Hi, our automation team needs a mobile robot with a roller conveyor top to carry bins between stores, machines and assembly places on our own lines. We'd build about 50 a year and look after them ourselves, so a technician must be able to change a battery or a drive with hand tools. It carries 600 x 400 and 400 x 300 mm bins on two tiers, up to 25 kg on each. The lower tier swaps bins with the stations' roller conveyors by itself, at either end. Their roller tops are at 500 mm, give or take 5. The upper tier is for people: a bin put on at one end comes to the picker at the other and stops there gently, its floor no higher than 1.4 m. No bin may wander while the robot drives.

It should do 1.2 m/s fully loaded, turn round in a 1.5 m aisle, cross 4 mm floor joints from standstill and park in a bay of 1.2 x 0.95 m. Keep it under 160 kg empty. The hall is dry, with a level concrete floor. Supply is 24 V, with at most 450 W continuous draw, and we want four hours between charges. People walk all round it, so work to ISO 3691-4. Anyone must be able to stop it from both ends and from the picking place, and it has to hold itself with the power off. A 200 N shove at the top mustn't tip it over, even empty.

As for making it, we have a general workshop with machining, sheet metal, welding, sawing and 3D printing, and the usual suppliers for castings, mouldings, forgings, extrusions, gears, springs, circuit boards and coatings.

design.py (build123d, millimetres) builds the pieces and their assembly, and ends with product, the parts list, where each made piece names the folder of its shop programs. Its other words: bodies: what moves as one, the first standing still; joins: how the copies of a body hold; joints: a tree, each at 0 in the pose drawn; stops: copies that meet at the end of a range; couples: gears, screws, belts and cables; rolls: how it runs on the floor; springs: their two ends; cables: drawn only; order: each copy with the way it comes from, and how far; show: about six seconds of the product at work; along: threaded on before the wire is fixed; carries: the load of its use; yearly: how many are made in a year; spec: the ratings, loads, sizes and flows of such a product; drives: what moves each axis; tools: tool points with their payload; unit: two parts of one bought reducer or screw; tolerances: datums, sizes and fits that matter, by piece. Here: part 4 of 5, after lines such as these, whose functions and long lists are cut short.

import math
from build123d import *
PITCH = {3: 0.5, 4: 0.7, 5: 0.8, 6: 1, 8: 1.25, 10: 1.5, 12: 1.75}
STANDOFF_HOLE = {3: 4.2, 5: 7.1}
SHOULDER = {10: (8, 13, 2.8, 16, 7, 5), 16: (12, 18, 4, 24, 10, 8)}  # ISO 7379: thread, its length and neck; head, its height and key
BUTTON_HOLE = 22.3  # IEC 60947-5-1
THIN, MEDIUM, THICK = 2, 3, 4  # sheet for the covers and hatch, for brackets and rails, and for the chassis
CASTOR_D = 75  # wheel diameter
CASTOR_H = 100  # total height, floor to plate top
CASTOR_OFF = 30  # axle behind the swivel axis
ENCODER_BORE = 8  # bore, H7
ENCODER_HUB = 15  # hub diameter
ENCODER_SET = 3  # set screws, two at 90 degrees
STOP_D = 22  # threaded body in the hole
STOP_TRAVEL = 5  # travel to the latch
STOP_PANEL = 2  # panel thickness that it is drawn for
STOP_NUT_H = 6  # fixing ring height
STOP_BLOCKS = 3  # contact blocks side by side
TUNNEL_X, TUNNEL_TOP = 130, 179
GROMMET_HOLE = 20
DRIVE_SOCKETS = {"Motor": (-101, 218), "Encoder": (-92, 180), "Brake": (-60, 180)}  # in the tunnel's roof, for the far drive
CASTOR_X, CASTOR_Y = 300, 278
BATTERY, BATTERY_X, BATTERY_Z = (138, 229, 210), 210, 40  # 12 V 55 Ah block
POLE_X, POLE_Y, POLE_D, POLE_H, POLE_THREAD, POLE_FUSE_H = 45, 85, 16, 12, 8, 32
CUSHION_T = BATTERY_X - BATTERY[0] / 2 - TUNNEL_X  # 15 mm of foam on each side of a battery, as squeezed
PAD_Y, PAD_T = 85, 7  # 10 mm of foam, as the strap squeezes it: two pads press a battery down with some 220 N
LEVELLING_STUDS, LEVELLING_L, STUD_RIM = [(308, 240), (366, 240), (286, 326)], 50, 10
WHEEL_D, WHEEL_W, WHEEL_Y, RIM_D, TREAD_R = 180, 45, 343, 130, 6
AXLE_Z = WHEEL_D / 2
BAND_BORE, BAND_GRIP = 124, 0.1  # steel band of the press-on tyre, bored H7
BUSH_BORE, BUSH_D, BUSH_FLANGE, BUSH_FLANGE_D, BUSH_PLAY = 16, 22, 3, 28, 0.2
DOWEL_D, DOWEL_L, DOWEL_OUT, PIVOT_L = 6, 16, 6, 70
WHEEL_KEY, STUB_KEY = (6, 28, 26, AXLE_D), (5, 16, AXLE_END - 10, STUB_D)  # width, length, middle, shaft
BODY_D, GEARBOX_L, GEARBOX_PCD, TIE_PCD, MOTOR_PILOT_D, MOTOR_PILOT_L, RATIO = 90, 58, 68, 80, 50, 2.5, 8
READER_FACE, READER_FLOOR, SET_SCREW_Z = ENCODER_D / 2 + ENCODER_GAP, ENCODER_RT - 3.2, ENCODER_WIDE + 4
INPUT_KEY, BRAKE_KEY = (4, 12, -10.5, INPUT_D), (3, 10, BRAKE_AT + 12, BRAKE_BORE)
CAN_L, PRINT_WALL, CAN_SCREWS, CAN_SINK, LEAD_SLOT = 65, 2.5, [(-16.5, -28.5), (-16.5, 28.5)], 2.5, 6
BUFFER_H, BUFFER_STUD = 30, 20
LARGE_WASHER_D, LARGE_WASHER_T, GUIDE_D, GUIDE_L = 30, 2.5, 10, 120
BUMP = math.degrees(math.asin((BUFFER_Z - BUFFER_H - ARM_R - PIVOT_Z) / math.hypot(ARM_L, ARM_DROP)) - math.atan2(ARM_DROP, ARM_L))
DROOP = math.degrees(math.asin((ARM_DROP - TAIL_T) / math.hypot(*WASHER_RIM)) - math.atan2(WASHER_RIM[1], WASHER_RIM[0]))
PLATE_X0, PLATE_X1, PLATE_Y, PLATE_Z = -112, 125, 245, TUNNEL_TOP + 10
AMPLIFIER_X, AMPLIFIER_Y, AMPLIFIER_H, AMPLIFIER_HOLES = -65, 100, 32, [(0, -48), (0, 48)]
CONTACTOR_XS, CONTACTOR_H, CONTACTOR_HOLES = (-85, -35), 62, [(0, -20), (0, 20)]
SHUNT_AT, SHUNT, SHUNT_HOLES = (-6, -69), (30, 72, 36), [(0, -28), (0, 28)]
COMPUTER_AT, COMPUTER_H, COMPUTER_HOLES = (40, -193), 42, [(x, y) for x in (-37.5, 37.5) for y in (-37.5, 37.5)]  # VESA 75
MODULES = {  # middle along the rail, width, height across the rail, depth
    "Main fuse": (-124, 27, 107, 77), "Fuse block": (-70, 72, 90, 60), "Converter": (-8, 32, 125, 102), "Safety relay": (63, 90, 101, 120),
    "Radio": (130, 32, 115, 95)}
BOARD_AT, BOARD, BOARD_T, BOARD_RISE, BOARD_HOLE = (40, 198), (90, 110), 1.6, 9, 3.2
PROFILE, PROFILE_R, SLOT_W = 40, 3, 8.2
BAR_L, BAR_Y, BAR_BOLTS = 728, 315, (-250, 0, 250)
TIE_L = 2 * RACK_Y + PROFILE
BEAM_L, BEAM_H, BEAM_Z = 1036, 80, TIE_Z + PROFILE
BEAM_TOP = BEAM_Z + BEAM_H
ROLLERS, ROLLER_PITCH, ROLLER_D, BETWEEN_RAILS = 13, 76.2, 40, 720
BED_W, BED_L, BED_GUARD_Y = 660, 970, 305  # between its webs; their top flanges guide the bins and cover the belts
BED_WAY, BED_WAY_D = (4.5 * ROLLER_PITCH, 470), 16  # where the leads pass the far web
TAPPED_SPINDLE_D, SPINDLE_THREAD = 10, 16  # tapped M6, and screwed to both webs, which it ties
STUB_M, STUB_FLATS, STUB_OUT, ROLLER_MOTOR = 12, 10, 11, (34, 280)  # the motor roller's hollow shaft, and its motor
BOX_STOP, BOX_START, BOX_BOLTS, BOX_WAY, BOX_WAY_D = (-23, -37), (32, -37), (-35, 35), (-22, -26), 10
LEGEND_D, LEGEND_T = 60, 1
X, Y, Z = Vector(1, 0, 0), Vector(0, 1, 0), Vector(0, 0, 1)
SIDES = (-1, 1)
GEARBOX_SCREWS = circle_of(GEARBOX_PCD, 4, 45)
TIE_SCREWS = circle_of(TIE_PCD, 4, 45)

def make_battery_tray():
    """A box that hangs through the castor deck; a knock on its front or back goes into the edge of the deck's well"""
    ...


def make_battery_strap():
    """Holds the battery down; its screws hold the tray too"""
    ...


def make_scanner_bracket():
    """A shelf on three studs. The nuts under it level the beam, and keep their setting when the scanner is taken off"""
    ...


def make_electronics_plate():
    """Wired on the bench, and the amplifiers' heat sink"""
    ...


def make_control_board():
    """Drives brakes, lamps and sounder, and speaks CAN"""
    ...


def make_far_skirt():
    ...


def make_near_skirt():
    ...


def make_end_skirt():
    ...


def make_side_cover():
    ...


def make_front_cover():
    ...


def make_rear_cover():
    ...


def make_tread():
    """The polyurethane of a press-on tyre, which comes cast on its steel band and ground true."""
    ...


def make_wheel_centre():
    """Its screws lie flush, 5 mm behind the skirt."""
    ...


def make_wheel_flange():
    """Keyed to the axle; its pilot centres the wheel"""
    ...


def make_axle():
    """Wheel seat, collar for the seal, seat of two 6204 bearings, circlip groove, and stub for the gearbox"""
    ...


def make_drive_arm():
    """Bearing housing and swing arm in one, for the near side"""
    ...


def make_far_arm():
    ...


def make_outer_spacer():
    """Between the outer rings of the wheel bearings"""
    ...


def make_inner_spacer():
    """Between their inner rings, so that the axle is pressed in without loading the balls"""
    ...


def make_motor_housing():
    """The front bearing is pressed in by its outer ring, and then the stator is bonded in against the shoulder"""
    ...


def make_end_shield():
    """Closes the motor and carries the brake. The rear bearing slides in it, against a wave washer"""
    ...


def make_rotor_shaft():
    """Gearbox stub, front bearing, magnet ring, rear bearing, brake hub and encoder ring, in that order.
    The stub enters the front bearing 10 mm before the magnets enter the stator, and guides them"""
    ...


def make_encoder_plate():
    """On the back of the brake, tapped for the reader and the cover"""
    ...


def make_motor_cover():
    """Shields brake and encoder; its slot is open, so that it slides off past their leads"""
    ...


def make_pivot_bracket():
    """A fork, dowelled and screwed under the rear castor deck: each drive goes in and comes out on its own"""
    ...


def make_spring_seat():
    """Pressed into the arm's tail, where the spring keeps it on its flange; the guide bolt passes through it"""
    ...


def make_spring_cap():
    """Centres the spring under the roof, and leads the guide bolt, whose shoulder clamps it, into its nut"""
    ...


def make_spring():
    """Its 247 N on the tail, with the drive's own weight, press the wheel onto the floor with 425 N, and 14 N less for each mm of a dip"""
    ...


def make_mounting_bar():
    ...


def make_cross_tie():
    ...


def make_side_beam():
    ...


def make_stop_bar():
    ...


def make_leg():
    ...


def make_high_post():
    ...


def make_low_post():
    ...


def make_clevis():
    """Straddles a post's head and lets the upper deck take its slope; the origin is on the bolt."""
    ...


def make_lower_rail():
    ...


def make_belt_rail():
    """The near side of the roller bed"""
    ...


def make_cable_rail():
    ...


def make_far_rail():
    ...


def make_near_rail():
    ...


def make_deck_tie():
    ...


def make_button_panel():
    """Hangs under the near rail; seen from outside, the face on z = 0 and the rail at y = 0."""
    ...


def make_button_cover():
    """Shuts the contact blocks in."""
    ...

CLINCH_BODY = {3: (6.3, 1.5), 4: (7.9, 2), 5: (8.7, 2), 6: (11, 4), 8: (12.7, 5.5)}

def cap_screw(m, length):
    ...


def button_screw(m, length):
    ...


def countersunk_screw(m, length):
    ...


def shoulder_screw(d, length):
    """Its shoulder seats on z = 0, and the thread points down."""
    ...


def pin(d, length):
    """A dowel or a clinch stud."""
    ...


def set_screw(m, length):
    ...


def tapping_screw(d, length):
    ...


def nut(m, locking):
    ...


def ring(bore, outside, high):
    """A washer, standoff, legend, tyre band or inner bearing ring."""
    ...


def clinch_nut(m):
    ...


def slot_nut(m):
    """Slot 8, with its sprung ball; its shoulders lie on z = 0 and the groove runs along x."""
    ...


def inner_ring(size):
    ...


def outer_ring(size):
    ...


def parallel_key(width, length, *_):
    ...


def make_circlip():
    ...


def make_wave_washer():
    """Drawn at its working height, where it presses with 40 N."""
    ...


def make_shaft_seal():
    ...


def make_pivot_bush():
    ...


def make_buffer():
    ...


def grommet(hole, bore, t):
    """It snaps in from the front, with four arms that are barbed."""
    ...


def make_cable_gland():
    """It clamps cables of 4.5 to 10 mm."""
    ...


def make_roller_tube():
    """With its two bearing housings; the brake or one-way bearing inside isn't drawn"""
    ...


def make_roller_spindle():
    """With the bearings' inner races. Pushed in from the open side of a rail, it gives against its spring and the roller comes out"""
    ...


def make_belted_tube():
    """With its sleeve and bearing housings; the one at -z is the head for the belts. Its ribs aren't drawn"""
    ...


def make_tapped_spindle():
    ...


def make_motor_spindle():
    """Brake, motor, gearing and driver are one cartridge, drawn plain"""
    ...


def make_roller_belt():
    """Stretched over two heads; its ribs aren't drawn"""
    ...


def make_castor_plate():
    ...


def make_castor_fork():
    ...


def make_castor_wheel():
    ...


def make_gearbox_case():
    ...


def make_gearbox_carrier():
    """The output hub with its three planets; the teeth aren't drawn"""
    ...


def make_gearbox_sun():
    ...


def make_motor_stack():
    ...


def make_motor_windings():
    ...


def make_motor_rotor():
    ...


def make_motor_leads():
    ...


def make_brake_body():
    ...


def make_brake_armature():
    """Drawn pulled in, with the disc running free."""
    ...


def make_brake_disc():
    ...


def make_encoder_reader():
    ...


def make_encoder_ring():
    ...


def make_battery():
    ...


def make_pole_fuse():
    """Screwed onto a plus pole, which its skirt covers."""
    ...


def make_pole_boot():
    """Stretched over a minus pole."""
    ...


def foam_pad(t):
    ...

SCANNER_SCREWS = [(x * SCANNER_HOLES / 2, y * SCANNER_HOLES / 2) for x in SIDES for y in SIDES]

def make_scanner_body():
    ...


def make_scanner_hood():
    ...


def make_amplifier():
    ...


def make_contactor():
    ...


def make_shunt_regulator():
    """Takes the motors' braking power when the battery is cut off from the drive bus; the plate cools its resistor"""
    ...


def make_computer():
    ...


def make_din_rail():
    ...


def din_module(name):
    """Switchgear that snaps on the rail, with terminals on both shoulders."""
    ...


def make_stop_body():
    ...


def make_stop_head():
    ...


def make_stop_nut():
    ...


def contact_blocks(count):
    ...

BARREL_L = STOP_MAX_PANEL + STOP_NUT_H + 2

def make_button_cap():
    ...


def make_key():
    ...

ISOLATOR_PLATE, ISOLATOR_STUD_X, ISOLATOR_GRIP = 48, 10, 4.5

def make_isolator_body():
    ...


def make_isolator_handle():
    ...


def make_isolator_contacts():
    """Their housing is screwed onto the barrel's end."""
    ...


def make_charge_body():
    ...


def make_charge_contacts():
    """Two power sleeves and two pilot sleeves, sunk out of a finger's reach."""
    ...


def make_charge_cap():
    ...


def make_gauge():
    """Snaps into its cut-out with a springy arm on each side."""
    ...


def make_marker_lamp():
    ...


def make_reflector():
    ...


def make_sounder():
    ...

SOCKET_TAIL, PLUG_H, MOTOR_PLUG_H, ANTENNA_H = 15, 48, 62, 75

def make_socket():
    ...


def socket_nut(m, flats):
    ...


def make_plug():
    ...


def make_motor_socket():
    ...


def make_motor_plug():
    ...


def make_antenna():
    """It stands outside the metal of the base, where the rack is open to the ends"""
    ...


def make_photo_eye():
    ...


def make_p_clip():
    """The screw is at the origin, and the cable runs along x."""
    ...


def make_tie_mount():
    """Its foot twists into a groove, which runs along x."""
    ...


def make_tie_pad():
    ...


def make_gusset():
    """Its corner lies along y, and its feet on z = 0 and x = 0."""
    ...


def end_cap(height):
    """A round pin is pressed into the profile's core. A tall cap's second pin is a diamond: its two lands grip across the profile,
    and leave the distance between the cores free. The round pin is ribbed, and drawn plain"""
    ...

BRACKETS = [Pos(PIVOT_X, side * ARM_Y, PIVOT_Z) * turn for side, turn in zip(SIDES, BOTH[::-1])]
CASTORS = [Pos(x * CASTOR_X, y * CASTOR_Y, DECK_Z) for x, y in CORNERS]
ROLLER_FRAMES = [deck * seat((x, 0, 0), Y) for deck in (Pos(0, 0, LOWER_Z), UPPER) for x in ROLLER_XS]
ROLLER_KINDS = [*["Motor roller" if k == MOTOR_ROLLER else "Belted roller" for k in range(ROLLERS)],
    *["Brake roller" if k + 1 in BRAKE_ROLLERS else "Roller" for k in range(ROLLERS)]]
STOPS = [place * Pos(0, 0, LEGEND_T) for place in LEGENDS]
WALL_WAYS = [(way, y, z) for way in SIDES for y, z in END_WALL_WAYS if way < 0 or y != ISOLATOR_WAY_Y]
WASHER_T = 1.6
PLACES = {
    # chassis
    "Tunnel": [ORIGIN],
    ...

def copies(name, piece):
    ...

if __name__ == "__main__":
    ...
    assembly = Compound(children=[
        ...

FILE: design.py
        *copies("Strap nut", clinch_nut(6)),  # Strap nut
        *copies("Bracket nut", clinch_nut(6)),  # Bracket nut
        *copies("Levelling stud", pin(6, LEVELLING_L)),  # Levelling stud
        *copies("Plate standoff", ring(5, STANDOFF_HOLE[5], PLATE_Z - TUNNEL_TOP + THICK)),  # Plate standoff
        *copies("Grommet", grommet(GROMMET_HOLE, 17.5, THICK)),  # Grommet
        *copies("Castor plate", make_castor_plate()),  # Castor plate
        *copies("Castor fork", make_castor_fork()),  # Castor fork
        *copies("Castor wheel", make_castor_wheel()),  # Castor wheel
        *copies("Castor bolt", button_screw(8, 16)),  # Castor bolt
        *copies("Castor nut", clinch_nut(8)),  # Castor nut
        *copies("Near skirt", make_near_skirt()),  # Near skirt
        *copies("Far skirt", make_far_skirt()),  # Far skirt
        *copies("End skirt", make_end_skirt()),  # End skirt
        *copies("Side cover", make_side_cover()),  # Side cover
        *copies("Front cover", make_front_cover()),  # Front cover
        *copies("Rear cover", make_rear_cover()),  # Rear cover
        *copies("Cover screw", button_screw(5, 10)),  # Cover screw
        *copies("Battery gauge", make_gauge()),  # Battery gauge
        *copies("Reflector", make_reflector()),  # Reflector
        *copies("Sounder", make_sounder()),  # Sounder
        *copies("Sounder nut", make_stop_nut()),  # Sounder nut
        *copies("Marker lamp", make_marker_lamp()),  # Marker lamp
        *copies("Tread", make_tread()),  # Tread
        *copies("Tread band", ring(BAND_BORE, RIM_D, WHEEL_W)),  # Tread band
        *copies("Wheel centre", make_wheel_centre()),  # Wheel centre
        *copies("Wheel flange", make_wheel_flange()),  # Wheel flange
        *copies("Axle", make_axle()),  # Axle

        *copies("Wheel screw", countersunk_screw(6, 20)),  # Wheel screw
        *copies("Axle washer", ring(8.4, LARGE_WASHER_D, LARGE_WASHER_T)),  # Axle washer
        *copies("Axle screw", button_screw(8, 20)),  # Axle screw
        *copies("Wheel key", parallel_key(*WHEEL_KEY)),  # Wheel key
        *copies("Stub key", parallel_key(*STUB_KEY)),  # Stub key
        *copies("Input key", parallel_key(*INPUT_KEY)),  # Input key
        *copies("Brake key", parallel_key(*BRAKE_KEY)),  # Brake key
        *copies("Drive arm", make_drive_arm()),  # Drive arm
        *copies("Far arm", make_far_arm()),  # Far arm
        *copies("Shaft seal", make_shaft_seal()),  # Shaft seal
        *copies("Circlip", make_circlip()),  # Circlip
        *copies("Outer spacer", make_outer_spacer()),  # Outer spacer
        *copies("Inner spacer", make_inner_spacer()),  # Inner spacer
        *copies("Wheel bearing inner", inner_ring(6204)),  # Wheel bearing inner
        *copies("Wheel bearing outer", outer_ring(6204)),  # Wheel bearing outer
        *copies("Gearbox case", make_gearbox_case()),  # Gearbox case
        *copies("Gearbox carrier", make_gearbox_carrier()),  # Gearbox carrier
        *copies("Gearbox sun", make_gearbox_sun()),  # Gearbox sun
        *copies("Gearbox screw", cap_screw(6, 50)),  # Gearbox screw
        *copies("Motor housing", make_motor_housing()),  # Motor housing
        *copies("End shield", make_end_shield()),  # End shield
        *copies("Rotor shaft", make_rotor_shaft()),  # Rotor shaft
        *copies("Motor cover", make_motor_cover()),  # Motor cover
        *copies("Motor stack", make_motor_stack()),  # Motor stack
        *copies("Motor windings", make_motor_windings()),  # Motor windings
        *copies("Motor leads", make_motor_leads()),  # Motor leads
        *copies("Motor rotor", make_motor_rotor()),  # Motor rotor
        *copies("Front bearing inner", inner_ring(6201)),  # Front bearing inner
        *copies("Front bearing outer", outer_ring(6201)),  # Front bearing outer
        *copies("Rear bearing inner", inner_ring(6001)),  # Rear bearing inner
        *copies("Rear bearing outer", outer_ring(6001)),  # Rear bearing outer
        *copies("Wave washer", make_wave_washer()),  # Wave washer
        *copies("Tie screw", cap_screw(4, 80)),  # Tie screw
        *copies("Cable gland", make_cable_gland()),  # Cable gland
        *copies("Brake body", make_brake_body()),  # Brake body
        *copies("Brake armature", make_brake_armature()),  # Brake armature
        *copies("Brake disc", make_brake_disc()),  # Brake disc
        *copies("Encoder plate", make_encoder_plate()),  # Encoder plate
        *copies("Brake screw", cap_screw(4, 50)),  # Brake screw
        *copies("Encoder reader", make_encoder_reader()),  # Encoder reader
        *copies("Encoder ring", make_encoder_ring()),  # Encoder ring
        *copies("Reader screw", cap_screw(3, 10)),  # Reader screw
        *copies("Set screw", set_screw(3, 4)),  # Set screw
        *copies("Motor cover screw", cap_screw(3, 25)),  # Motor cover screw
        *copies("Motor socket", make_motor_socket()),  # Motor socket
        *copies("Motor socket nut", socket_nut(25, 30)),  # Motor socket nut
        *copies("Motor plug", make_motor_plug()),  # Motor plug
        *copies("Encoder socket", make_socket()),  # Encoder socket
        *copies("Encoder socket nut", socket_nut(16, 19)),  # Encoder socket nut
        *copies("Encoder plug", make_plug()),  # Encoder plug
        *copies("Brake socket", make_socket()),  # Brake socket
        *copies("Brake socket nut", socket_nut(16, 19)),  # Brake socket nut
        *copies("Brake plug", make_plug()),  # Brake plug
        *copies("Pivot bracket", make_pivot_bracket()),  # Pivot bracket
        *copies("Dowel", pin(DOWEL_D, DOWEL_L)),  # Dowel
        *copies("Bracket screw", cap_screw(6, 20)),  # Bracket screw
        *copies("Pivot screw", shoulder_screw(BUSH_BORE, PIVOT_L)),  # Pivot screw
        *copies("Pivot bush", make_pivot_bush()),  # Pivot bush
        *copies("Spring seat", make_spring_seat()),  # Spring seat
        *copies("Spring", make_spring()),  # Spring
        *copies("Spring cap", make_spring_cap()),  # Spring cap
        *copies("Guide bolt", shoulder_screw(GUIDE_D, GUIDE_L)),  # Guide bolt
        *copies("Droop washer", ring(10.5, LARGE_WASHER_D, LARGE_WASHER_T)),  # Droop washer
        *copies("Guide nut", clinch_nut(8)),  # Guide nut
        *copies("Buffer", make_buffer()),  # Buffer
        *copies("Buffer washer", ring(8.4, LARGE_WASHER_D, LARGE_WASHER_T)),  # Buffer washer
        *copies("Buffer nut", nut(8, locking=True)),  # Buffer nut
        *copies("Battery tray", make_battery_tray()),  # Battery tray
        *copies("Battery strap", make_battery_strap()),  # Battery strap
        *copies("Battery", make_battery()),  # Battery
        *copies("Pole fuse", make_pole_fuse()),  # Pole fuse
        *copies("Pole boot", make_pole_boot()),  # Pole boot
        *copies("Strap screw", cap_screw(6, 16)),  # Strap screw
        *copies("Battery pad", foam_pad(PAD_T)),  # Battery pad
        *copies("Tray cushion", foam_pad(CUSHION_T)),  # Tray cushion
        *copies("Wall cushion", foam_pad(CUSHION_T)),  # Wall cushion
        *copies("Scanner bracket", make_scanner_bracket()),  # Scanner bracket
        *copies("Scanner body", make_scanner_body()),  # Scanner body
        *copies("Scanner hood", make_scanner_hood()),  # Scanner hood
        *copies("Scanner screw", button_screw(5, 10)),  # Scanner screw
        *copies("Levelling nut", nut(6, locking=False)),  # Levelling nut
        *copies("Scanner nut", nut(6, locking=True)),  # Scanner nut
        *copies("Electronics plate", make_electronics_plate()),  # Electronics plate
        *copies("Plate screw", button_screw(5, 10)),  # Plate screw
        *copies("Unit screw", button_screw(4, 10)),  # Unit screw
        *copies("Servo amplifier", make_amplifier()),  # Servo amplifier
        *copies("Contactor", make_contactor()),  # Contactor
        *copies("Shunt regulator", make_shunt_regulator()),  # Shunt regulator
        *copies("Computer", make_computer()),  # Computer
        *copies("DIN rail", make_din_rail()),  # DIN rail
        *copies("DIN nut", clinch_nut(4)),  # DIN nut
        *copies("DIN screw", button_screw(4, 8)),  # DIN screw
        *copies("Main fuse", din_module("Main fuse")),  # Main fuse
        *copies("Fuse block", din_module("Fuse block")),  # Fuse block
        *copies("Converter", din_module("Converter")),  # Converter
        *copies("Safety relay", din_module("Safety relay")),  # Safety relay
        *copies("Radio", din_module("Radio")),  # Radio
        *copies("Control board", make_control_board()),  # Control board
        *copies("Board standoff", ring(3, STANDOFF_HOLE[3], MEDIUM + BOARD_RISE)),  # Board standoff
        *copies("Board screw", button_screw(3, 8)),  # Board screw
        *copies("Rack socket", make_socket()),  # Rack socket
        *copies("Socket nut", socket_nut(16, 19)),  # Socket nut
        *copies("Rack plug", make_plug()),  # Rack plug
        *copies("Roller socket", make_socket()),  # Roller socket
        *copies("Roller socket nut", socket_nut(16, 19)),  # Roller socket nut
        *copies("Roller plug", make_plug()),  # Roller plug
        *copies("Bed eye socket", make_socket()),  # Bed eye socket
        *copies("Bed eye socket nut", socket_nut(16, 19)),  # Bed eye socket nut
        *copies("Bed eye plug", make_plug()),  # Bed eye plug
        *copies("Antenna", make_antenna()),  # Antenna
        *copies("Antenna nut", socket_nut(16, 19)),  # Antenna nut
        *copies("Legend", ring(BUTTON_HOLE, LEGEND_D, LEGEND_T)),  # Legend
        *copies("Stop body", make_stop_body()),  # Stop body
        *copies("Stop head", make_stop_head()),  # Stop head
        *copies("Stop contacts", contact_blocks(STOP_BLOCKS)),  # Stop contacts
        *copies("Stop nut", make_stop_nut()),  # Stop nut
        *copies("Start body", make_stop_body()),  # Start body
        *copies("Start head", make_button_cap()),  # Start head
        *copies("Start contacts", contact_blocks(2)),  # Start contacts
        *copies("Key switch body", make_stop_body()),  # Key switch body
        *copies("Key switch head", make_key()),  # Key switch head
        *copies("Key switch contacts", contact_blocks(2)),  # Key switch contacts
        *copies("Release body", make_stop_body()),  # Release body
        *copies("Release head", make_button_cap()),  # Release head
        *copies("Release contacts", contact_blocks(3)),  # Release contacts
        *copies("Charge socket body", make_charge_body()),  # Charge socket body
        *copies("Charge socket head", make_charge_cap()),  # Charge socket head
        *copies("Charge socket contacts", make_charge_contacts()),  # Charge socket contacts
        *copies("Isolator body", make_isolator_body()),  # Isolator body
        *copies("Isolator head", make_isolator_handle()),  # Isolator head
        *copies("Isolator contacts", make_isolator_contacts()),  # Isolator contacts
        *copies("Start nut", make_stop_nut()),  # Start nut
        *copies("Key switch nut", make_stop_nut()),  # Key switch nut
        *copies("Release nut", make_stop_nut()),  # Release nut
        *copies("Charge socket nut", make_stop_nut()),  # Charge socket nut
        *copies("Isolator nut", make_stop_nut()),  # Isolator nut
        *copies("Mounting bar", make_mounting_bar()),  # Mounting bar
        *copies("Leg", make_leg()),  # Leg
        *copies("Cross tie", make_cross_tie()),  # Cross tie
        *copies("Side beam", make_side_beam()),  # Side beam
        *copies("Bar bolt", cap_screw(8, 45)),  # Bar bolt
        *copies("Bar nut", nut(8, locking=True)),  # Bar nut
        *copies("Leg screw", cap_screw(8, 45)),  # Leg screw
        *copies("Leg gusset", make_gusset()),  # Leg gusset
        *copies("Leg gusset screw", button_screw(8, 16)),  # Leg gusset screw
        *copies("Leg gusset nut", slot_nut(8)),  # Leg gusset nut
        *copies("Beam screw", cap_screw(8, 35)),  # Beam screw
        *copies("Beam nut", slot_nut(8)),  # Beam nut
        *copies("Beam cap", end_cap(BEAM_H)),  # Beam cap
        *copies("High post", make_high_post()),  # High post
        *copies("Low post", make_low_post()),  # Low post
        *copies("Post screw", cap_screw(8, 50)),  # Post screw
        *copies("Gusset", make_gusset()),  # Gusset
        *copies("Foot screw", button_screw(8, 16)),  # Foot screw
        *copies("Foot nut", slot_nut(8)),  # Foot nut
        *copies("Gusset screw", button_screw(8, 16)),  # Gusset screw
        *copies("Gusset nut", slot_nut(8)),  # Gusset nut
        *copies("Tie mount", make_tie_mount()),  # Tie mount
        *copies("Tie pad", make_tie_pad()),  # Tie pad
        *copies("Clevis", make_clevis()),  # Clevis
        *copies("Clevis screw", button_screw(6, 12)),  # Clevis screw
        *copies("Clevis nut", clinch_nut(6)),  # Clevis nut
        *copies("Pivot washer", ring(8.4, 16, WASHER_T)),  # Pivot washer
        *copies("Pivot bolt", button_screw(8, 60)),  # Pivot bolt
        *copies("Pivot nut", nut(8, locking=True)),  # Pivot nut
        *copies("Lower rail", make_lower_rail()),  # Lower rail
        *copies("Rail screw", button_screw(6, 12)),  # Rail screw
        *copies("Rail nut", slot_nut(6)),  # Rail nut
        *copies("Near rail", make_near_rail()),  # Near rail
        *copies("Far rail", make_far_rail()),  # Far rail
        *copies("Roller tube", make_roller_tube()),  # Roller tube
        *copies("Roller spindle", make_roller_spindle()),  # Roller spindle
        *copies("Brake roller tube", make_roller_tube()),  # Brake roller tube
        *copies("Brake roller spindle", make_roller_spindle()),  # Brake roller spindle
        *copies("Belt rail", make_belt_rail()),  # Belt rail
        *copies("Cable rail", make_cable_rail()),  # Cable rail
        *copies("Belted roller tube", make_belted_tube()),  # Belted roller tube
        *copies("Belted roller spindle", make_tapped_spindle()),  # Belted roller spindle
        *copies("Motor roller tube", make_belted_tube()),  # Motor roller tube
        *copies("Motor roller spindle", make_motor_spindle()),  # Motor roller spindle
        *copies("Motor roller nut", nut(STUB_M, locking=False)),  # Motor roller nut
        *copies("Roller belt", make_roller_belt()),  # Roller belt
        *copies("Roller screw", button_screw(6, 16)),  # Roller screw
        *copies("Bed grommet", grommet(BED_WAY_D, 13.5, MEDIUM)),  # Bed grommet
        *copies("Bed eye", make_photo_eye()),  # Bed eye
        *copies("Bed eye screw", button_screw(3, 16)),  # Bed eye screw
        *copies("Bed eye nut", clinch_nut(3)),  # Bed eye nut
        *copies("Bed screw", button_screw(6, 12)),  # Bed screw
        *copies("Bed nut", slot_nut(6)),  # Bed nut
        *copies("Deck tie", make_deck_tie()),  # Deck tie
        *copies("Deck tie screw", button_screw(6, 12)),  # Deck tie screw
        *copies("Deck tie nut", clinch_nut(6)),  # Deck tie nut
        *copies("Stop bar", make_stop_bar()),  # Stop bar
        *copies("Stop bar cap", end_cap(PROFILE)),  # Stop bar cap
        *copies("Stop bar bolt", button_screw(8, 20)),  # Stop bar bolt
        *copies("Stop bar nut", nut(8, locking=True)),  # Stop bar nut
        *copies("Photo-eye", make_photo_eye()),  # Photo-eye
        *copies("Eye screw", button_screw(3, 16)),  # Eye screw
        *copies("Eye nut", clinch_nut(3)),  # Eye nut
        *copies("P-clip", make_p_clip()),  # P-clip
        *copies("Clip screw", button_screw(4, 8)),  # Clip screw
        *copies("Clip nut", clinch_nut(4)),  # Clip nut
        *copies("Button panel", make_button_panel()),  # Button panel
        *copies("Button cover", make_button_cover()),  # Button cover
        *copies("Box screw", tapping_screw(2.9, 13)),  # Box screw
        *copies("Box grommet", grommet(BOX_WAY_D, 8, PRINT_WALL)),  # Box grommet
        *copies("Box bolt", button_screw(5, 10)),  # Box bolt
        *copies("Box nut", clinch_nut(5)),  # Box nut
    ])


# ================================================================ the pieces
BLACK, ANODISED, BARE = "#17181a paint", "#c9cbcd anodised aluminium", "aluminium"
SHEET, BILLET, EXTRUDED = "aluminium 5052-H32", "aluminium 6061-T6", "aluminium 6063-T6"
MADE = [
    (SHEET, BLACK, ["Tunnel", "Castor deck", "Side wall", "End wall", "Top deck", "Hatch", "Battery tray", "Battery strap",
        "Scanner bracket", "Near skirt", "Far skirt", "End skirt",
                    "Side cover", "Front cover", "Rear cover", "Lower rail", "Belt rail", "Cable rail"]),
    (SHEET, BARE, ["Electronics plate", "Near rail", "Far rail", "Deck tie"]),
    (EXTRUDED, ANODISED, ["Mounting bar", "Leg", "Cross tie", "Side beam", "High post", "Low post", "Stop bar"]),
    (BILLET, BARE, ["Wheel centre", "Wheel flange", "Drive arm", "Far arm", "Pivot bracket", "Outer spacer", "Inner spacer",
        "Motor housing", "End shield"]),
    ("steel C45", "steel", ["Axle", "Rotor shaft"]),
    ("mild steel S235", BLACK, ["Clevis", "Button panel"]),
    ("mild steel S235", "zinc steel", ["Encoder plate", "Spring cap"]),
    ("spring steel", "blackened steel", ["Spring"]),
    ("acetal (POM)", "white plastic", ["Spring seat"]),
    ("PA12", "black plastic", ["Motor cover", "Button cover"]),
    ("FR4", "green", ["Control board"]),
]
# Machine screws that have no nylon-insert nut carry a locking patch on their thread, and the levelling nuts get thread lock.
STANDARD = {
    "CLINCH M3": ["Eye nut", "Bed eye nut"], "CLINCH M4": ["DIN nut", "Clip nut"],
    "CLINCH M5": ["Skirt nut", "Cover nut", "Hatch nut", "Box nut"],
    "CLINCH M6": ["Strap nut", "Bracket nut", "Clevis nut", "Deck tie nut"],
    "STANDOFF M3x12": ["Board standoff"], "STANDOFF M5x14": ["Plate standoff"], "STUD M6x50": ["Levelling stud"],
    "ISO7380 M3x8": ["Board screw"], "ISO7380 M3x16": ["Eye screw", "Bed eye screw"], "ISO7380 M4x8": ["DIN screw", "Clip screw"],
    "ISO7380 M4x10": ["Unit screw"],
    "ISO7380 M5x10": ["Cover screw", "Hatch screw", "Scanner screw", "Plate screw", "Box bolt"],
    "ISO7380 M6x12": ["Rail screw", "Clevis screw", "Deck tie screw", "Bed screw"], "ISO7380 M6x16": ["Roller screw"],
    "ISO7380 M8x16": ["Castor bolt", "Foot screw", "Gusset screw", "Leg gusset screw"], "ISO7380 M8x20": ["Axle screw", "Stop bar bolt"],
    "ISO7380 M8x60": ["Pivot bolt"], "ISO10642 M6x20": ["Wheel screw"],
    "ISO4762 M3x10": ["Reader screw"], "ISO4762 M3x25": ["Motor cover screw"], "ISO4762 M4x50": ["Brake screw"],
    "ISO4762 M4x80": ["Tie screw"], "ISO4762 M6x16": ["Strap screw"], "ISO4762 M6x20": ["Bracket screw"],
    "ISO4762 M6x50": ["Gearbox screw"], "ISO4762 M8x35": ["Beam screw"], "ISO4762 M8x45": ["Bar bolt", "Leg screw"],
    "ISO4762 M8x50": ["Post screw"],
    "ISO4026 M3x4": ["Set screw"], "TAPPING 2.9x13": ["Box screw"], "ISO7089 M8": ["Pivot washer"], "ISO2338 6x16": ["Dowel"],
    "GLAND M16": ["Cable gland"], "ISO4035 M12": ["Motor roller nut"],
    "ISO4032 M6": ["Levelling nut"], "ISO7040 M6": ["Scanner nut"], "ISO7040 M8": ["Buffer nut", "Bar nut", "Pivot nut", "Stop bar nut"],
    **{f"BEARING {size}": [f"{use} bearing inner", f"{use} bearing outer"] for use, size in (("Wheel", 6204), ("Front", 6201), ("Rear", 6001))},
}


def thread(d, z0, z1, points=((0, 0),), male=False, pitch=None):
    return [{"male": male, "d": d, "pitch": pitch or PITCH[d], "from": [x, y, z0], "to": [x, y, z1]} for x, y in points]


def unit(name, *pieces, **more):
    """A bought unit; each of its pieces is (name, material, finish, grams) or that with its threads."""
    return {piece: {"bought": name, "material": material, "finish": finish, "grams": grams, **({"threads": threads[0]} if threads else {}),
        **more} for piece, material, finish, grams, *threads in pieces}


def panel_device(device, name, head, grams=(14, 14, 4, 28), *contact_threads):
    return unit(name, (f"{device} body", "PA6", "black plastic", grams[0], thread(STOP_D, -BARREL_L, -0.5, male=True, pitch=1.5)),
        (f"{device} head", "PA6", head, grams[1]),
        (f"{device} nut", "PA6", "grey plastic", grams[2], thread(STOP_D, -STOP_PANEL - STOP_NUT_H, -STOP_PANEL, pitch=1.5)),
        (f"{device} contacts", "PA6", "grey plastic", grams[3], *contact_threads))


def m12_connector(kind, socket, socket_nut, plug, amps=2):
    return {**unit(f"panel socket M12 {kind}, front mount, 30 V, {amps} A",
                   (socket, *NICKEL, 21, thread(16, -SOCKET_TAIL, 0, male=True, pitch=1.5) + thread(12, -5, 4, pitch=1)),
                   (socket_nut, *NICKEL, 3, thread(16, -3, 0, pitch=1.5))),
            **unit(f"cable plug M12 {kind}, straight, 30 V, {amps} A",
                   (plug, "PA6", "black plastic", 18, thread(12, -4, 4, male=True, pitch=1)))}


def shoulder_unit(piece, d, length, grams):
    m, tip, neck, *_ = SHOULDER[d]
    return unit(f"shoulder screw {d} x {length}, M{m}, ISO 7379, 12.9",
        (piece, "alloy steel 12.9", "blackened steel", grams, thread(m, -neck, -tip, male=True)))


def spindle_thread(way):
    return thread(6, way * BED_W / 2, way * (BED_W / 2 - SPINDLE_THREAD))


SLEEVE = "#cfcbc0 plastic"
STEEL, NICKEL = ("mild steel S235", "zinc steel"), ("brass, nickel plated", "nickel")
PIECES = {
    **{name: {"folder": name.lower().replace(" ", "_"), "material": material, "finish": finish} for material, finish, group in MADE
        for name in group},
    **{name: {"bought": size, **({"finish": "zinc steel"} if size.startswith(("ISO7380", "ISO10642")) else {})}
        for size, group in STANDARD.items() for name in group},
    **unit("swivel castor, top plate 77 x 67, 75 x 25 polyurethane, 75 kg", ("Castor plate", *STEEL, 153), ("Castor fork", *STEEL, 194),
        ("Castor wheel", "rubber", "#7d1c20 rubber", 87)),
    **unit("press-on tyre 180 x 45, bore 124 H7, cast polyurethane 92 Shore A on a steel band, 400 kg",
        ("Tread", "polyurethane rubber", "#7d1c20 rubber", 650), ("Tread band", "mild steel S235", "steel", 423)),
    **unit("gravity roller 40 x 720, aluminium, ball bearings and one-way bearing, sprung 8 mm hexagon spindle, 40 kg",
        ("Roller tube", EXTRUDED, BARE, 420), ("Roller spindle", *STEEL, 335)),
    **unit("speed controller roller 40 x 720 with centrifugal brake, 0.3 m/s, sprung 8 mm hexagon spindle",
        ("Brake roller tube", EXTRUDED, BARE, 640), ("Brake roller spindle", *STEEL, 335)),
    **unit("conveyor roller 40 x 660, aluminium with polyurethane sleeve, ball bearings, poly-V head, 10 mm spindle tapped M6, 40 kg",
        ("Belted roller tube", EXTRUDED, SLEEVE, 400),
        ("Belted roller spindle", *STEEL, 420, [each for way in SIDES for each in spindle_thread(way)])),
    **unit("motor roller 40 x 660 with sleeve and poly-V head, 24 V 35 W, 0.3 m/s, 1.5 N m, spring-applied brake 2.5 N m, CANopen driver",
        ("Motor roller tube", EXTRUDED, SLEEVE, 450),
        ("Motor roller spindle", *STEEL, 1500, spindle_thread(-1) + thread(STUB_M, BED_W / 2, BED_W / 2 + STUB_OUT, male=True))),
    **unit("elastic poly-V belt 2 PJ 256, for conveyor rollers", ("Roller belt", "rubber", "black rubber", 3)),
    **shoulder_unit("Pivot screw", BUSH_BORE, PIVOT_L, 155), **shoulder_unit("Guide bolt", GUIDE_D, GUIDE_L, 88),
    **{name: piece for use in ("Castor nut", "Guide nut")
       for name, piece in unit("self-clinching nut M8, steel", (use, *STEEL, 3.5, thread(8, -0.9, CLINCH_BODY[8][1]))).items()},
    **unit("planetary gearbox 90 mm, 8:1, keyed hollow hubs, 45 N m",
           ("Gearbox case", "aluminium 6061-T6", "#2b2d30 paint", 1050,
               thread(6, 0, 14, GEARBOX_SCREWS) + thread(4, GEARBOX_L, GEARBOX_L - 12, TIE_SCREWS)),
           ("Gearbox carrier", "case-hardening steel 16MnCr5", "steel", 400), ("Gearbox sun", "case-hardening steel 16MnCr5", "steel", 55)),
    **unit("frameless torque motor 70 x 18, bore 40, 1.25 N m, Hall sensors", ("Motor stack", "laminated silicon steel", "steel", 161),
        ("Motor windings", "copper, potted", "copper", 110),
           ("Motor leads", "copper wire in ptfe, glass-epoxy board", "green", 3),
           ("Motor rotor", "steel ring with neodymium magnets", "nickel", 113)),
    **unit("spring-applied brake 1.5 N m, 24 V 11 W, bore 10, 76 x 37, flange", ("Brake body", *STEEL, 638),
        ("Brake armature", "mild steel S235", "nitrided grey steel", 126),
           ("Brake disc", "steel hub, aluminium disc with linings", "black linings", 53)),
    **unit("magnetic encoder ring and reader 20, bore 8, 8192 steps", ("Encoder reader", "zinc die casting", "zinc", 32),
           ("Encoder ring", "mild steel S235", "black magnetic rim on steel", 29,
            [{"male": False, "d": ENCODER_SET, "pitch": PITCH[ENCODER_SET],
                **{end: list(way * d / 2 + SET_SCREW_Z * Z) for end, d in (("from", ENCODER_HUB), ("to", ENCODER_BORE))}}
                for way in (X, Y)])),
    **{name: piece for use, (w, length, *_) in (("Wheel", WHEEL_KEY), ("Stub", STUB_KEY), ("Input", INPUT_KEY), ("Brake", BRAKE_KEY))
       for name, piece in unit(f"parallel key DIN6885 A {w} x {w} x {length}, steel C45",
           (f"{use} key", "steel C45", "bright steel", round(w * w * length * 0.0075, 1))).items()},
    **unit("shaft circlip DIN 471 20 x 1.2, groove 19 x 1.3", ("Circlip", "spring steel", "blackened spring steel", 1.3)),
    **unit("rotary shaft seal 28 x 40 x 7, type AS, nbr", ("Shaft seal", "rubber", "black rubber", 12)),
    **unit("flanged sintered bush 16 x 22 x 16, flange 28 x 3", ("Pivot bush", "sintered bronze SINT-A50, oil-soaked", "bronze", 24)),
    **unit("large washer M8 x 30 x 2.5", ("Axle washer", "mild steel S235", "blackened steel", 13)),
    **unit("large washer M8 x 30 x 2.5, zinc plated", ("Buffer washer", *STEEL, 13)),
    **unit("large washer ISO 7093 M10 x 30", ("Droop washer", *STEEL, 12)),
    **unit("wave spring washer for bearing 6001, 27.6 x 23 x 0.3, 40 N", ("Wave washer", "spring steel", "bright steel", 0.4), flexible=True),
    **unit("rubber bump stop 30 x 30 with M8 stud", ("Buffer", "rubber NR", "black rubber", 36, thread(8, 0, BUFFER_STUD, male=True))),
    **unit("snap-in grommet for a 20 mm hole, nylon, 4 mm panel", ("Grommet", "PA6", "black plastic", 1.1)),
    **unit("snap-in grommet for a 16 mm hole, nylon, 3 mm panel", ("Bed grommet", "PA6", "black plastic", 0.8)),
    **unit("snap-in grommet for a 10 mm hole, nylon, 2.5 mm panel", ("Box grommet", "PA6", "black plastic", 0.4)),
    **unit("self-adhesive foam pad 40 x 40 x 10, closed cell", ("Battery pad", "foam", "black foam", 3)),
    **unit("self-adhesive foam pad 40 x 40 x 15, closed cell", ("Tray cushion", "foam", "black foam", 4)),
    **unit("self-adhesive foam pad 40 x 40 x 15, closed cell", ("Wall cushion", "foam", "black foam", 4)),
    **unit("sealed lead battery 12 V 55 Ah with grips, 229 x 138 x 210",
        ("Battery", "ABS", "#55595e plastic", 16500, thread(6, BATTERY[2] + POLE_H, BATTERY[2], [(-POLE_X, -POLE_Y)]))),
    **unit("battery terminal fuse 80 A 58 V in an insulated holder, M6",
        ("Pole fuse", "PA6", "red plastic", 45, thread(6, POLE_H, POLE_H - POLE_THREAD, male=True))),
    **unit("battery terminal boot, rubber", ("Pole boot", "rubber", "black rubber", 7)),
    **unit("safety laser scanner 270 degrees with switched fields, 86 high, beam 58 over its base, 24 V 6 W",
        ("Scanner body", "aluminium A380", "#d9b310 paint", 650, thread(5, 0, 9, SCANNER_SCREWS)),
        ("Scanner hood", "PC", "black plastic", 150)),
    **unit("servo amplifier 20 to 60 V, 15 A, 30 A peak, CANopen, quick-stop input",
        ("Servo amplifier", "aluminium 6063-T6", "#27486e paint", 280, thread(4, 0, 9, AMPLIFIER_HOLES))),
    **unit("DC contactor 24 V coil, 80 A, with mirror contact",
        ("Contactor", "PA6-GF30", "black plastic", 300, thread(4, 0, 9, CONTACTOR_HOLES))),
    **unit("shunt regulator for a 24 V bus, with resistor and fuse, clamps at 28.5 V, 16 A, 500 J",
        ("Shunt regulator", "aluminium 6063-T6", "#3a3d42 paint", 120, thread(4, 0, 9, SHUNT_HOLES))),
    **unit("fanless computer 24 V 25 W with CAN and inertial sensor, VESA 75",
        ("Computer", "aluminium 6063-T6", "#3a3d42 paint", 750, thread(4, 0, 9, COMPUTER_HOLES))),
    **unit("DIN rail 35 x 7.5 x 290", ("DIN rail", *STEEL, 95)),
    **unit("fuse holder 22 x 58 with a 50 A DC fuse, for DIN rail", ("Main fuse", "PA6", "#d8d8d2 plastic", 190)),
    **unit("fuse and terminal block for DIN rail: 25 A charge, 10 A logic, 4 A roller, 2 A brake release, 1 A gauge, returns",
        ("Fuse block", "PA6", "grey plastic", 260)),
    **unit("DC-DC converter 18 to 36 V in, 24 V 5 A out, with remote on, for DIN rail", ("Converter", "PC", "#3a3d42 plastic", 510)),
    **unit("safety controller 24 V 8 W, 20 inputs, 8 outputs and 2 contacts, speed and stop ramp monitor (SS1) for 2 axes, for DIN rail",
        ("Safety relay", "PA6", "yellow plastic", 560)),
    **unit("wireless client with 2 antenna ports and Ethernet switch 24 V 5 W, for DIN rail", ("Radio", "PC", "#2f6b62 plastic", 290)),
    **unit("stub antenna 2.4 and 5 GHz, M16 bulkhead, with 1 m of coaxial lead",
        ("Antenna", "ABS", "black plastic", 45, thread(16, -SOCKET_TAIL, 0, male=True, pitch=1.5)),
        ("Antenna nut", *NICKEL, 3, thread(16, -3, 0, pitch=1.5))),
    **unit("battery gauge with LCD, 24 V, snap-in 79 x 50", ("Battery gauge", "ABS", "#78826a plastic", 55)),
    **unit("LED marker lamp 24 V 1 W, self-adhesive, with cable bush", ("Marker lamp", "PC", "white plastic", 9)),
    **unit("red reflector 40 x 44, self-adhesive", ("Reflector", "acrylic", "#6e1f26 plastic", 9)),
    **unit("panel sounder 22 mm, 24 V 20 mA, 85 dB, with lead",
        ("Sounder", "ABS", "#2b2d30 plastic", 12, thread(STOP_D, -BARREL_L, -0.5, male=True, pitch=1.5)),
        ("Sounder nut", "PA6", "grey plastic", 4, thread(STOP_D, -STOP_PANEL - STOP_NUT_H, -STOP_PANEL, pitch=1.5))),
    **unit("photoelectric sensor 24 V, background suppression, 2 m lead", ("Photo-eye", "ABS", "black plastic", 12)),
    **unit("photoelectric sensor 24 V, background suppression, range 600 mm, 2 m lead", ("Bed eye", "ABS", "black plastic", 12)),
    **m12_connector("A, 5 pins", "Roller socket", "Roller socket nut", "Roller plug", amps=4),
    **m12_connector("B, 4 pins", "Bed eye socket", "Bed eye socket nut", "Bed eye plug"),
    **m12_connector("A, 8 pins", "Rack socket", "Socket nut", "Rack plug"),
    **m12_connector("A, 12 pins", "Encoder socket", "Encoder socket nut", "Encoder plug"),
    **m12_connector("B, 5 pins", "Brake socket", "Brake socket nut", "Brake plug"),
    **unit("panel socket M23, 4 power and 5 signal pins, keyed, 30 A",
        ("Motor socket", *NICKEL, 70, thread(25, -SOCKET_TAIL, 0, male=True, pitch=1.5) + thread(23, 4, 16, male=True, pitch=1)),
        ("Motor socket nut", *NICKEL, 7, thread(25, -3, 0, pitch=1.5))),
    **unit("cable plug M23, 4 power and 5 signal pins, keyed, 30 A", ("Motor plug", *NICKEL, 110, thread(23, 6, 16, pitch=1))),
    **panel_device("Stop", "emergency stop button 22 mm, 40 mm head, twist release, 3 NC", "red plastic"),
    **panel_device("Start", "start push button 22 mm, momentary, 2 NO", "#3f8f3a plastic"),
    **panel_device("Key switch", "key switch 22 mm, off and on, 2 NO", "chrome"),
    **panel_device("Release", "brake release push button 22 mm, momentary, flush, 2 NO + 1 NC", "blue plastic"),
    **panel_device("Charge socket", "charging socket 22 mm with cap, keyed, 2 power and 2 pilot poles, 60 V, 30 A", "black rubber"),
    **panel_device("Isolator", "battery isolator 22 mm, 48 V, 100 A, padlockable", "red plastic", (30, 20, 4, 130),
        thread(STOP_D, ISOLATOR_GRIP - BARREL_L, -BARREL_L, pitch=1.5)),
    **unit("yellow legend disc 60 mm for a 22 mm stop button", ("Legend", "PVC", "yellow plastic", 3)),
    **{name: piece for m, group in ((8, ("Beam nut", "Foot nut", "Gusset nut", "Leg gusset nut")), (6, ("Rail nut", "Bed nut")))
       for use in group for name, piece in unit(f"T-slot nut for profile, slot 8, M{m}, drop-in with ball, steel",
           (use, *STEEL, 13, thread(m, 1.2, -6.4))).items()},
    **{name: piece for use in ("Gusset", "Leg gusset")
       for name, piece in unit("gusset bracket 38 x 38 x 36 for 40 mm profile, die-cast", (use, "aluminium A380", BARE, 48)).items()},
    **unit("end cap for 40 x 80 profile", ("Beam cap", "PA6-GF30", "black plastic", 12)),
    **unit("end cap for 40 x 40 profile", ("Stop bar cap", "PA6-GF30", "black plastic", 6)),
    **unit("cable tie mount, twist-in clip for slot 8", ("Tie mount", "PA6", "white plastic", 2)),
    **unit("cable tie base 19 x 19, self-adhesive", ("Tie pad", "PA6", "white plastic", 1)),
    **unit("nylon P-clip 6 mm, 10 wide, M4, black", ("P-clip", "PA6", "black plastic", 0.7), flexible=True),
}


def names(*pieces):
    return [f"{piece}-{k + 1}" for piece in pieces for k in range(len(PLACES[piece]))]


def share(k, count, *pieces):
    """The k-th of count equal shares of each piece's copies: those of one drive, one roller or one corner."""
    return [name for piece in pieces for each in [len(PLACES[piece]) // count] for name in names(piece)[k * each:(k + 1) * each]]


def place_of(name):
    piece, _, number = name.rpartition("-")
    return PLACES[piece][int(number) - 1]


def axis_of(name, local=Z):
    place = place_of(name)
    return (place * Pos(local)).position - place.position


def listed(vector):
    return [round(value, 5) for value in vector]


# ================================================================ bodies, joints and joins
DRIVE_NAMES, CORNER_NAMES = ("near", "far"), ("rear near", "rear far", "front near", "front far")
ROLLER_NAMES = [f"{deck} roller {k + 1}" for deck in ("lower", "upper") for k in range(ROLLERS)]
ROLLER_COPIES = [[f"{kind} {piece}-{ROLLER_KINDS[:k + 1].count(kind)}" for piece in ("tube", "spindle")] for k, kind in enumerate(ROLLER_KINDS)]
ARMS = names("Drive arm", "Far arm")
ARM_PIECES = ("Pivot bush", "Spring seat", "Shaft seal", "Wheel bearing outer", "Outer spacer", "Gearbox case",
    "Gearbox screw", "Motor housing", "Motor stack", "Motor windings",
              "Motor leads", "Front bearing outer", "Rear bearing outer", "End shield", "Wave washer", "Tie screw", "Cable gland", "Brake body",
              "Brake armature", "Encoder plate", "Brake screw",
              "Encoder reader", "Reader screw", "Motor cover", "Motor cover screw")
WHEEL_PIECES = ("Axle", "Tread", "Tread band", "Wheel centre", "Wheel flange", "Wheel screw", "Wheel key", "Axle washer", "Axle screw",
    "Wheel bearing inner", "Inner spacer", "Circlip", "Stub key", "Gearbox carrier")
ROTOR_PIECES = ("Rotor shaft", "Motor rotor", "Front bearing inner", "Rear bearing inner", "Input key", "Gearbox sun", "Brake key",
    "Brake disc", "Encoder ring", "Set screw")

BODIES, JOINTS = {"chassis": ["Tunnel-1"]}, []


def hinge(name, on, members, at, axis, **more):
    BODIES[name] = members
    JOINTS.append({"name": name, "type": "hinge", "on": on, "moves": name, "at": listed(at), "axis": listed(axis), **more})


for k, (side, way) in enumerate(zip(DRIVE_NAMES, SIDES)):
    hinge(f"{side} arm", "chassis", [ARMS[k], *share(k, 2, *ARM_PIECES)], BRACKETS[k].position, Y, range=[-BUMP, DROOP])
    hinge(f"{side} wheel", f"{side} arm", share(k, 2, *WHEEL_PIECES), (0, way * (WHEEL_Y - WHEEL_W / 2), AXLE_Z), Y)
    hinge(f"{side} rotor", f"{side} arm", share(k, 2, *ROTOR_PIECES), PLACES["Motor rotor"][k].position, Y)
for k, corner in enumerate(CORNER_NAMES):
    hinge(f"{corner} swivel", "chassis", share(k, 4, "Castor fork"), CASTORS[k].position, Z)
    hinge(f"{corner} castor", f"{corner} swivel", share(k, 4, "Castor wheel"),
        CASTORS[k].position + (-CASTOR_OFF, 0, CASTOR_D / 2 - CASTOR_H), Y)
for roller, (tube, _), frame in zip(ROLLER_NAMES, ROLLER_COPIES, ROLLER_FRAMES):
    hinge(roller, "chassis", [tube], frame.position, Y)
# Start button, key, isolator, brake release and the brakes' armatures move within their units, and have no joints here
for k, name in enumerate(("front stop", "rear stop", "rack stop")):
    BODIES[name] = share(k, 3, "Stop head")
    JOINTS.append({"name": name, "type": "slide", "on": "chassis", "moves": name, "at": listed(STOPS[k].position),
        "axis": listed(axis_of(BODIES[name][0], -Z)), "range": [0, STOP_TRAVEL]})


def joined(piece, host, how):
    """Joins the copies of a piece, in equal shares, to those of its host."""
    hosts = names(host)
    return [[name, carrier, how] for k, carrier in enumerate(hosts) for name in share(k, len(hosts), piece)]


# The chassis is TIG welded in a jig, with stitched fillets.
WELDS = [*[["Tunnel-1", name] for name in names("Castor deck", "Side wall")],
    *[[wall, name] for wall in names("Side wall") for name in names("Castor deck", "End wall")],
         ["End wall-1", "Castor deck-2"], ["End wall-2", "Castor deck-1"]]

# Bushes, seals and clinch nuts are sold oversize or knurled for their press fit, and drawn at their holes' sizes
JOINS = [
    *[[*pair, "weld"] for pair in WELDS],
    *[[name, "Castor deck-1" if place_of(name).position.X > 0 else "Castor deck-2", "press"]
        for name in names("Skirt nut", "Strap nut", "Castor nut", "Bracket nut", "Levelling stud")],
    *[[name, "Far rail-1" if place_of(name).position.Y > 0 else "Near rail-1", "press"]
        for name in names("Clevis nut", "Deck tie nut", "Box nut", "Clip nut", "Eye nut")],
    *[[name, arm, "press"] for k, arm in enumerate(ARMS) for name in share(k, 2, "Pivot bush", "Spring seat", "Shaft seal", "Wheel bearing outer")],
    *[[name, "Side beam-2" if place_of(name).position.Y > 0 else "Side beam-1", "press"] for name in names("Beam cap")],
    *[[name, "Far skirt-1" if place_of(name).position.Y > 0 else "Near skirt-1", "glue"] for name in names("Marker lamp")],
    *[join for piece, host in (
        ("Cover nut", "Top deck"), ("Hatch nut", "Top deck"), ("Plate standoff", "Tunnel"), ("Guide nut", "Tunnel"),
        ("DIN nut", "Electronics plate"), ("Board standoff", "Electronics plate"), ("Bed eye nut", "Cable rail"),
        ("Stop bar cap", "Stop bar"), ("Dowel", "Pivot bracket"), ("Tread band", "Wheel centre"), ("Wheel bearing inner", "Axle"),
        ("Front bearing outer", "Motor housing"), ("Front bearing inner", "Rotor shaft"), ("Rear bearing inner", "Rotor shaft"),
        ("Wheel key", "Axle"), ("Stub key", "Axle"), ("Input key", "Rotor shaft"), ("Brake key", "Rotor shaft"), ("Pole boot", "Battery"),
    ) for join in joined(piece, host, "press")],
    *joined("Motor stack", "Motor housing", "glue"), *joined("Motor rotor", "Rotor shaft", "glue"),
    *joined("Battery gauge", "Near skirt", "snap"), *joined("Circlip", "Axle", "snap"),
    *[[name, host, "snap"] for name, host in zip(names("Grommet"), [f"End wall-{1 + (way > 0)}" for way, *_ in WALL_WAYS] + 2 * ["Side wall-1"])],
    *joined("Bed grommet", "Cable rail", "snap"), *joined("Reflector", "Near skirt", "glue"),
    *joined("Box grommet", "Button cover", "snap"), *joined("Battery pad", "Battery strap", "glue"),
        *joined("Tray cushion", "Battery tray", "glue"),
    *[[name, host, "glue"] for name, host in zip(names("Wall cushion"), ["Tunnel-1", "Tunnel-1", *names("End wall")])],
    *[[name, "DIN rail-1", "snap"] for name in names(*MODULES)],
    *[[name, upright, "clamp"] for k, upright in enumerate(("Low post-1", "High post-1")) for name in share(k, 2, "Tie mount")],
    ["Tie pad-1", "Lower rail-1", "glue"],
]


# ================================================================ order of assembly
def put(members, way, travel):
    return {"put": members, "from": listed(way), "travel": travel}


def fit(members, travel, local=Z):
    """Steps that bring copies in along their own axes; those that come the same way share a step."""
    ways = {}
    for name in members:
        ways.setdefault(tuple(listed(axis_of(name, local))), []).append(name)
    return [put(together, way, travel) for way, together in ways.items()]


def by_path(members, *moves):
    return {"put": members, "path": [listed(move) for move in moves]}


def group(name, first, *steps):
    return {"group": name, "steps": [{"put": first}, *steps]}


def slide_in(nuts, half, along=X):
    """Slot nuts run in from the nearer end of their groove, the innermost first."""
    ordered = sorted(nuts, key=lambda name: abs(place_of(name).position.dot(along)))
    return [put([name], math.copysign(1, at) * along, round(half - abs(at) + 20)) for name in ordered
        for at in [place_of(name).position.dot(along)]]


def drive_steps(k):
    side, inward = DRIVE_NAMES[k], -SIDES[k] * Y

    def of(*pieces):
        return share(k, 2, *pieces)

    outer_bearing, inner_bearing = zip(of("Wheel bearing inner"), of("Wheel bearing outer"))
    return [
        group(f"{side} rotor", of("Rotor shaft"), put(of("Motor rotor"), inward, 120),
            put(of("Rear bearing inner", "Rear bearing outer"), inward, 80)),
        group(f"{side} shield", of("End shield"), put(of("Wave washer"), -inward, 15)),
        # a sleeve under the front bearing's inner ring takes the force that presses the rotor in
        group(f"{side} motor", of("Motor housing"), put(of("Front bearing inner", "Front bearing outer"), inward, 70),
            put(of("Motor stack", "Motor windings", "Motor leads"), inward, 55), *fit(of("Cable gland"), 15),
            put([f"@{side} rotor"], inward, 90), put([f"@{side} shield"], inward, 80), *fit(of("Input key"), 10)),
        group(f"{side} bracket", of("Pivot bracket"), *fit(of("Dowel"), 15)),
        group(f"{side} drive", [ARMS[k]], *fit(of("Pivot bush", "Spring seat"), 20), put(list(outer_bearing), inward, 40),
            put(of("Outer spacer", "Inner spacer"), inward, 30),
              put(list(inner_bearing), inward, 25), put(of("Shaft seal"), -inward, 12), put(of("Axle"), -inward, 70),
              put(of("Circlip"), inward, 30), *fit(of("Stub key", "Wheel key"), 8),
              put(of("Gearbox case", "Gearbox carrier", "Gearbox sun"), inward, 30), *fit(of("Gearbox screw"), 55),
              put([f"@{side} motor"], inward, 25), *fit(of("Tie screw"), 85),
              *fit(of("Brake key"), 8), put(of("Brake body", "Brake armature", "Brake disc"), inward, 65),
                  put(of("Encoder plate"), inward, 25), *fit(of("Brake screw"), 55),
              put(of("Encoder ring"), inward, 22), *fit(of("Set screw"), 8), put(of("Encoder reader"), inward, 22),
              *fit(of("Reader screw"), 14), put(of("Motor cover"), inward, 65),
              *fit(of("Motor cover screw"), 30), put([f"@{side} bracket"], Z, 50), *fit(of("Pivot screw"), 95),
              put(of("Spring"), Z, 15), put(of("Spring cap"), Z, 15)),
        # the arm hangs down, with its spring free, while the bracket is screwed on; then it is lifted and gets its guide bolt
        put([f"@{side} drive"], -Z, 150), *fit(of("Bracket screw"), 25),
        *built(f"{side} guide", of("Guide bolt"), [put(of("Droop washer"), Z, 140)], -Z, 140),
        *fit(of("Motor plug", "Encoder plug", "Brake plug"), 20),
    ]


def wheel_steps(k):
    outward, name = SIDES[k] * Y, f"{DRIVE_NAMES[k]} wheel"
    return [put(share(k, 2, "Wheel flange"), outward, 45), put(share(k, 2, "Axle washer"), outward, 10),
        *fit(share(k, 2, "Axle screw"), 25),
            group(name, share(k, 2, "Wheel centre"), put(share(k, 2, "Tread", "Tread band"), -outward, 50)), put([f"@{name}"], outward, 50),
                *fit(share(k, 2, "Wheel screw"), 25)]


def castor_bolting():
    """The screws go up past the ends of the castors' axle bolts; the driver passes them straight."""
    return [by_path([name for name in names("Castor bolt") if way * (abs(place_of(name).position.Y) - CASTOR_Y) * place_of(name).position.Y > 0],
        -18 * Z, 5 * way * Y, -90 * Z) for way in SIDES]


def upper_roller_steps():
    return [*[put(roller, Y, 20) for roller in ROLLER_COPIES[ROLLERS:]], put(["@far rail-1"], Y, 20)]


def bed_group():
    """Built on the bench: the rollers are screwed to the cable rail, the belts stretched over their heads, and the belt rail closes it."""
    screws = names("Roller screw")
    return group("roller bed", ["@cable rail-1"], *fit(names("Bed grommet"), 10), *[put(roller, -Y, 40) for roller in ROLLER_COPIES[:ROLLERS]],
        *fit(screws[ROLLERS:] + names("Motor roller nut"), 20), *[{"put": [belt], "in_place": "wound"} for belt in names("Roller belt")],
        put(["Belt rail-1"], -Y, 40), *fit(screws[:ROLLERS], 20), *fit(names("Bed eye"), 10), *fit(names("Bed eye screw"), 20))


def device_steps(device, k=0):
    body, head, ring_nut, contacts = (f"{device} {piece}-{k + 1}" for piece in ("body", "head", "nut", "contacts"))
    legend = fit([f"Legend-{k + 1}"], 5) if device == "Stop" else []
    return [*legend, *fit([body, head], 20), *fit([ring_nut], 15, -Z), *fit([contacts], 30, -Z)]


def built(name, first, steps, way, travel):
    """A group that is built aside, and the step that brings it in."""
    return [group(name, first, *steps), put([f"@{name}"], way, travel)]


def clinching(sheet):
    """A sheet with its nuts; studs and standoffs go through it from below."""
    fasteners = [name for name, host, how in JOINS if host == sheet and how == "press"]
    through = [name for name in fasteners if name in names("Levelling stud", "Plate standoff")]
    return group(sheet.lower(), [sheet], *fit([name for name in fasteners if name not in through], 5), *fit(through, LEVELLING_L, -Z))


THROUGH_HATCH = BEAM_TOP - BATTERY_Z + 10


def battery_steps(k):
    """The poles are covered before the strap comes near them."""
    return [*built(f"tray {k + 1}", share(k, 2, "Battery tray"), fit(share(k, 2, "Tray cushion"), 10, -Z), Z, THROUGH_HATCH),
        *fit(names("Wall cushion")[k::2], 10, -Z), put(share(k, 2, "Battery"), Z, THROUGH_HATCH), *fit(share(k, 2, "Pole fuse", "Pole boot"), 15),
        *built(f"strap {k + 1}", share(k, 2, "Battery strap"), [put(share(k, 2, "Battery pad"), -Z, 150)], Z, THROUGH_HATCH)]


def scanner_steps(k):
    """The third stud stands under the side wall's flange, and gets its nuts from the side."""
    name, way, lift = f"scanner {k + 1}", -SIDES[k], 44 * Z

    def nuts(piece):
        *open_above, covered = share(k, 2, piece)
        return [put(open_above, Z, 180), by_path([covered], lift, 70 * way * Y)]

    steps = [put(share(k, 2, "Scanner body", "Scanner hood"), Z, 60), *fit(share(k, 2, "Scanner screw"), 14)]
    return [*nuts("Levelling nut"), group(name, share(k, 2, "Scanner bracket"), *steps), by_path([f"@{name}"], lift, 120 * way * X),
        *nuts("Scanner nut")]


def beam_group(k):
    def of(*pieces):
        return [name for name in names(*pieces) if place_of(name).position.Y * SIDES[k] > 0]

    nuts = slide_in(of("Beam nut", "Foot nut", "Rail nut"), BEAM_L / 2)
    return group(f"{DRIVE_NAMES[k]} beam", of("Side beam"), *nuts, *fit(of("Beam cap"), 15))


def frame_groups(k):
    """A cross tie and a mounting bar, each with its slot nuts."""
    bar_nuts = [name for name in share(0, 2, "Leg gusset nut") if place_of(name).position.Y * SIDES[k] > 0]
    return [group(f"tie {k + 1}", share(k, 2, "Cross tie"), *slide_in(share(k, 2, "Bed nut"), TIE_L / 2, Y)),
        group(f"bar {k + 1}", share(k, 2, "Mounting bar"), *slide_in(bar_nuts, BAR_L / 2))]


DECK_UP = axis_of("Near rail-1")
ORDER = [
    # the nuts are clinched into the bare sheets; then the chassis is welded and coated, and gets its grommets and buffers
    *[clinching(sheet) for sheet in names("Tunnel", "Castor deck", "Top deck", "Cable rail", "Near rail", "Far rail")],
    {"put": ["@tunnel-1"]}, put(["@castor deck-1"], X, 20), put(["@castor deck-2"], -X, 20),
    *[put([wall], Z, 200) for wall in names("Side wall", "End wall")], *fit(names("Grommet"), 10),
    put(names("Buffer washer"), -Z, 10), put(names("Buffer"), -Z, 25), *fit(names("Buffer nut"), 15),
    *fit(names(*[f"{use} socket" for use in DRIVE_SOCKETS]), 20), *fit(names(*[f"{use} socket nut" for use in DRIVE_SOCKETS]), 15, -Z),
    # drives and castors go in and come out from below, the wheels from the sides, and the scanners by the ends
    *drive_steps(0), *drive_steps(1), *wheel_steps(0), *wheel_steps(1),
    *[put(share(k, 4, "Castor plate", "Castor fork", "Castor wheel"), -Z, 40) for k in range(4)], *castor_bolting(),
    *scanner_steps(0), *scanner_steps(1),
    # top deck, and the frame that is bolted through it
    *built("lid", ["@top deck-1"], [
        *fit(names("Rack socket", "Roller socket", "Bed eye socket", "Antenna"), 20),
        *fit(names("Socket nut", "Roller socket nut", "Bed eye socket nut", "Antenna nut"), 15, -Z),
    ], Z, 50),
    beam_group(0), beam_group(1), *frame_groups(0), *frame_groups(1),
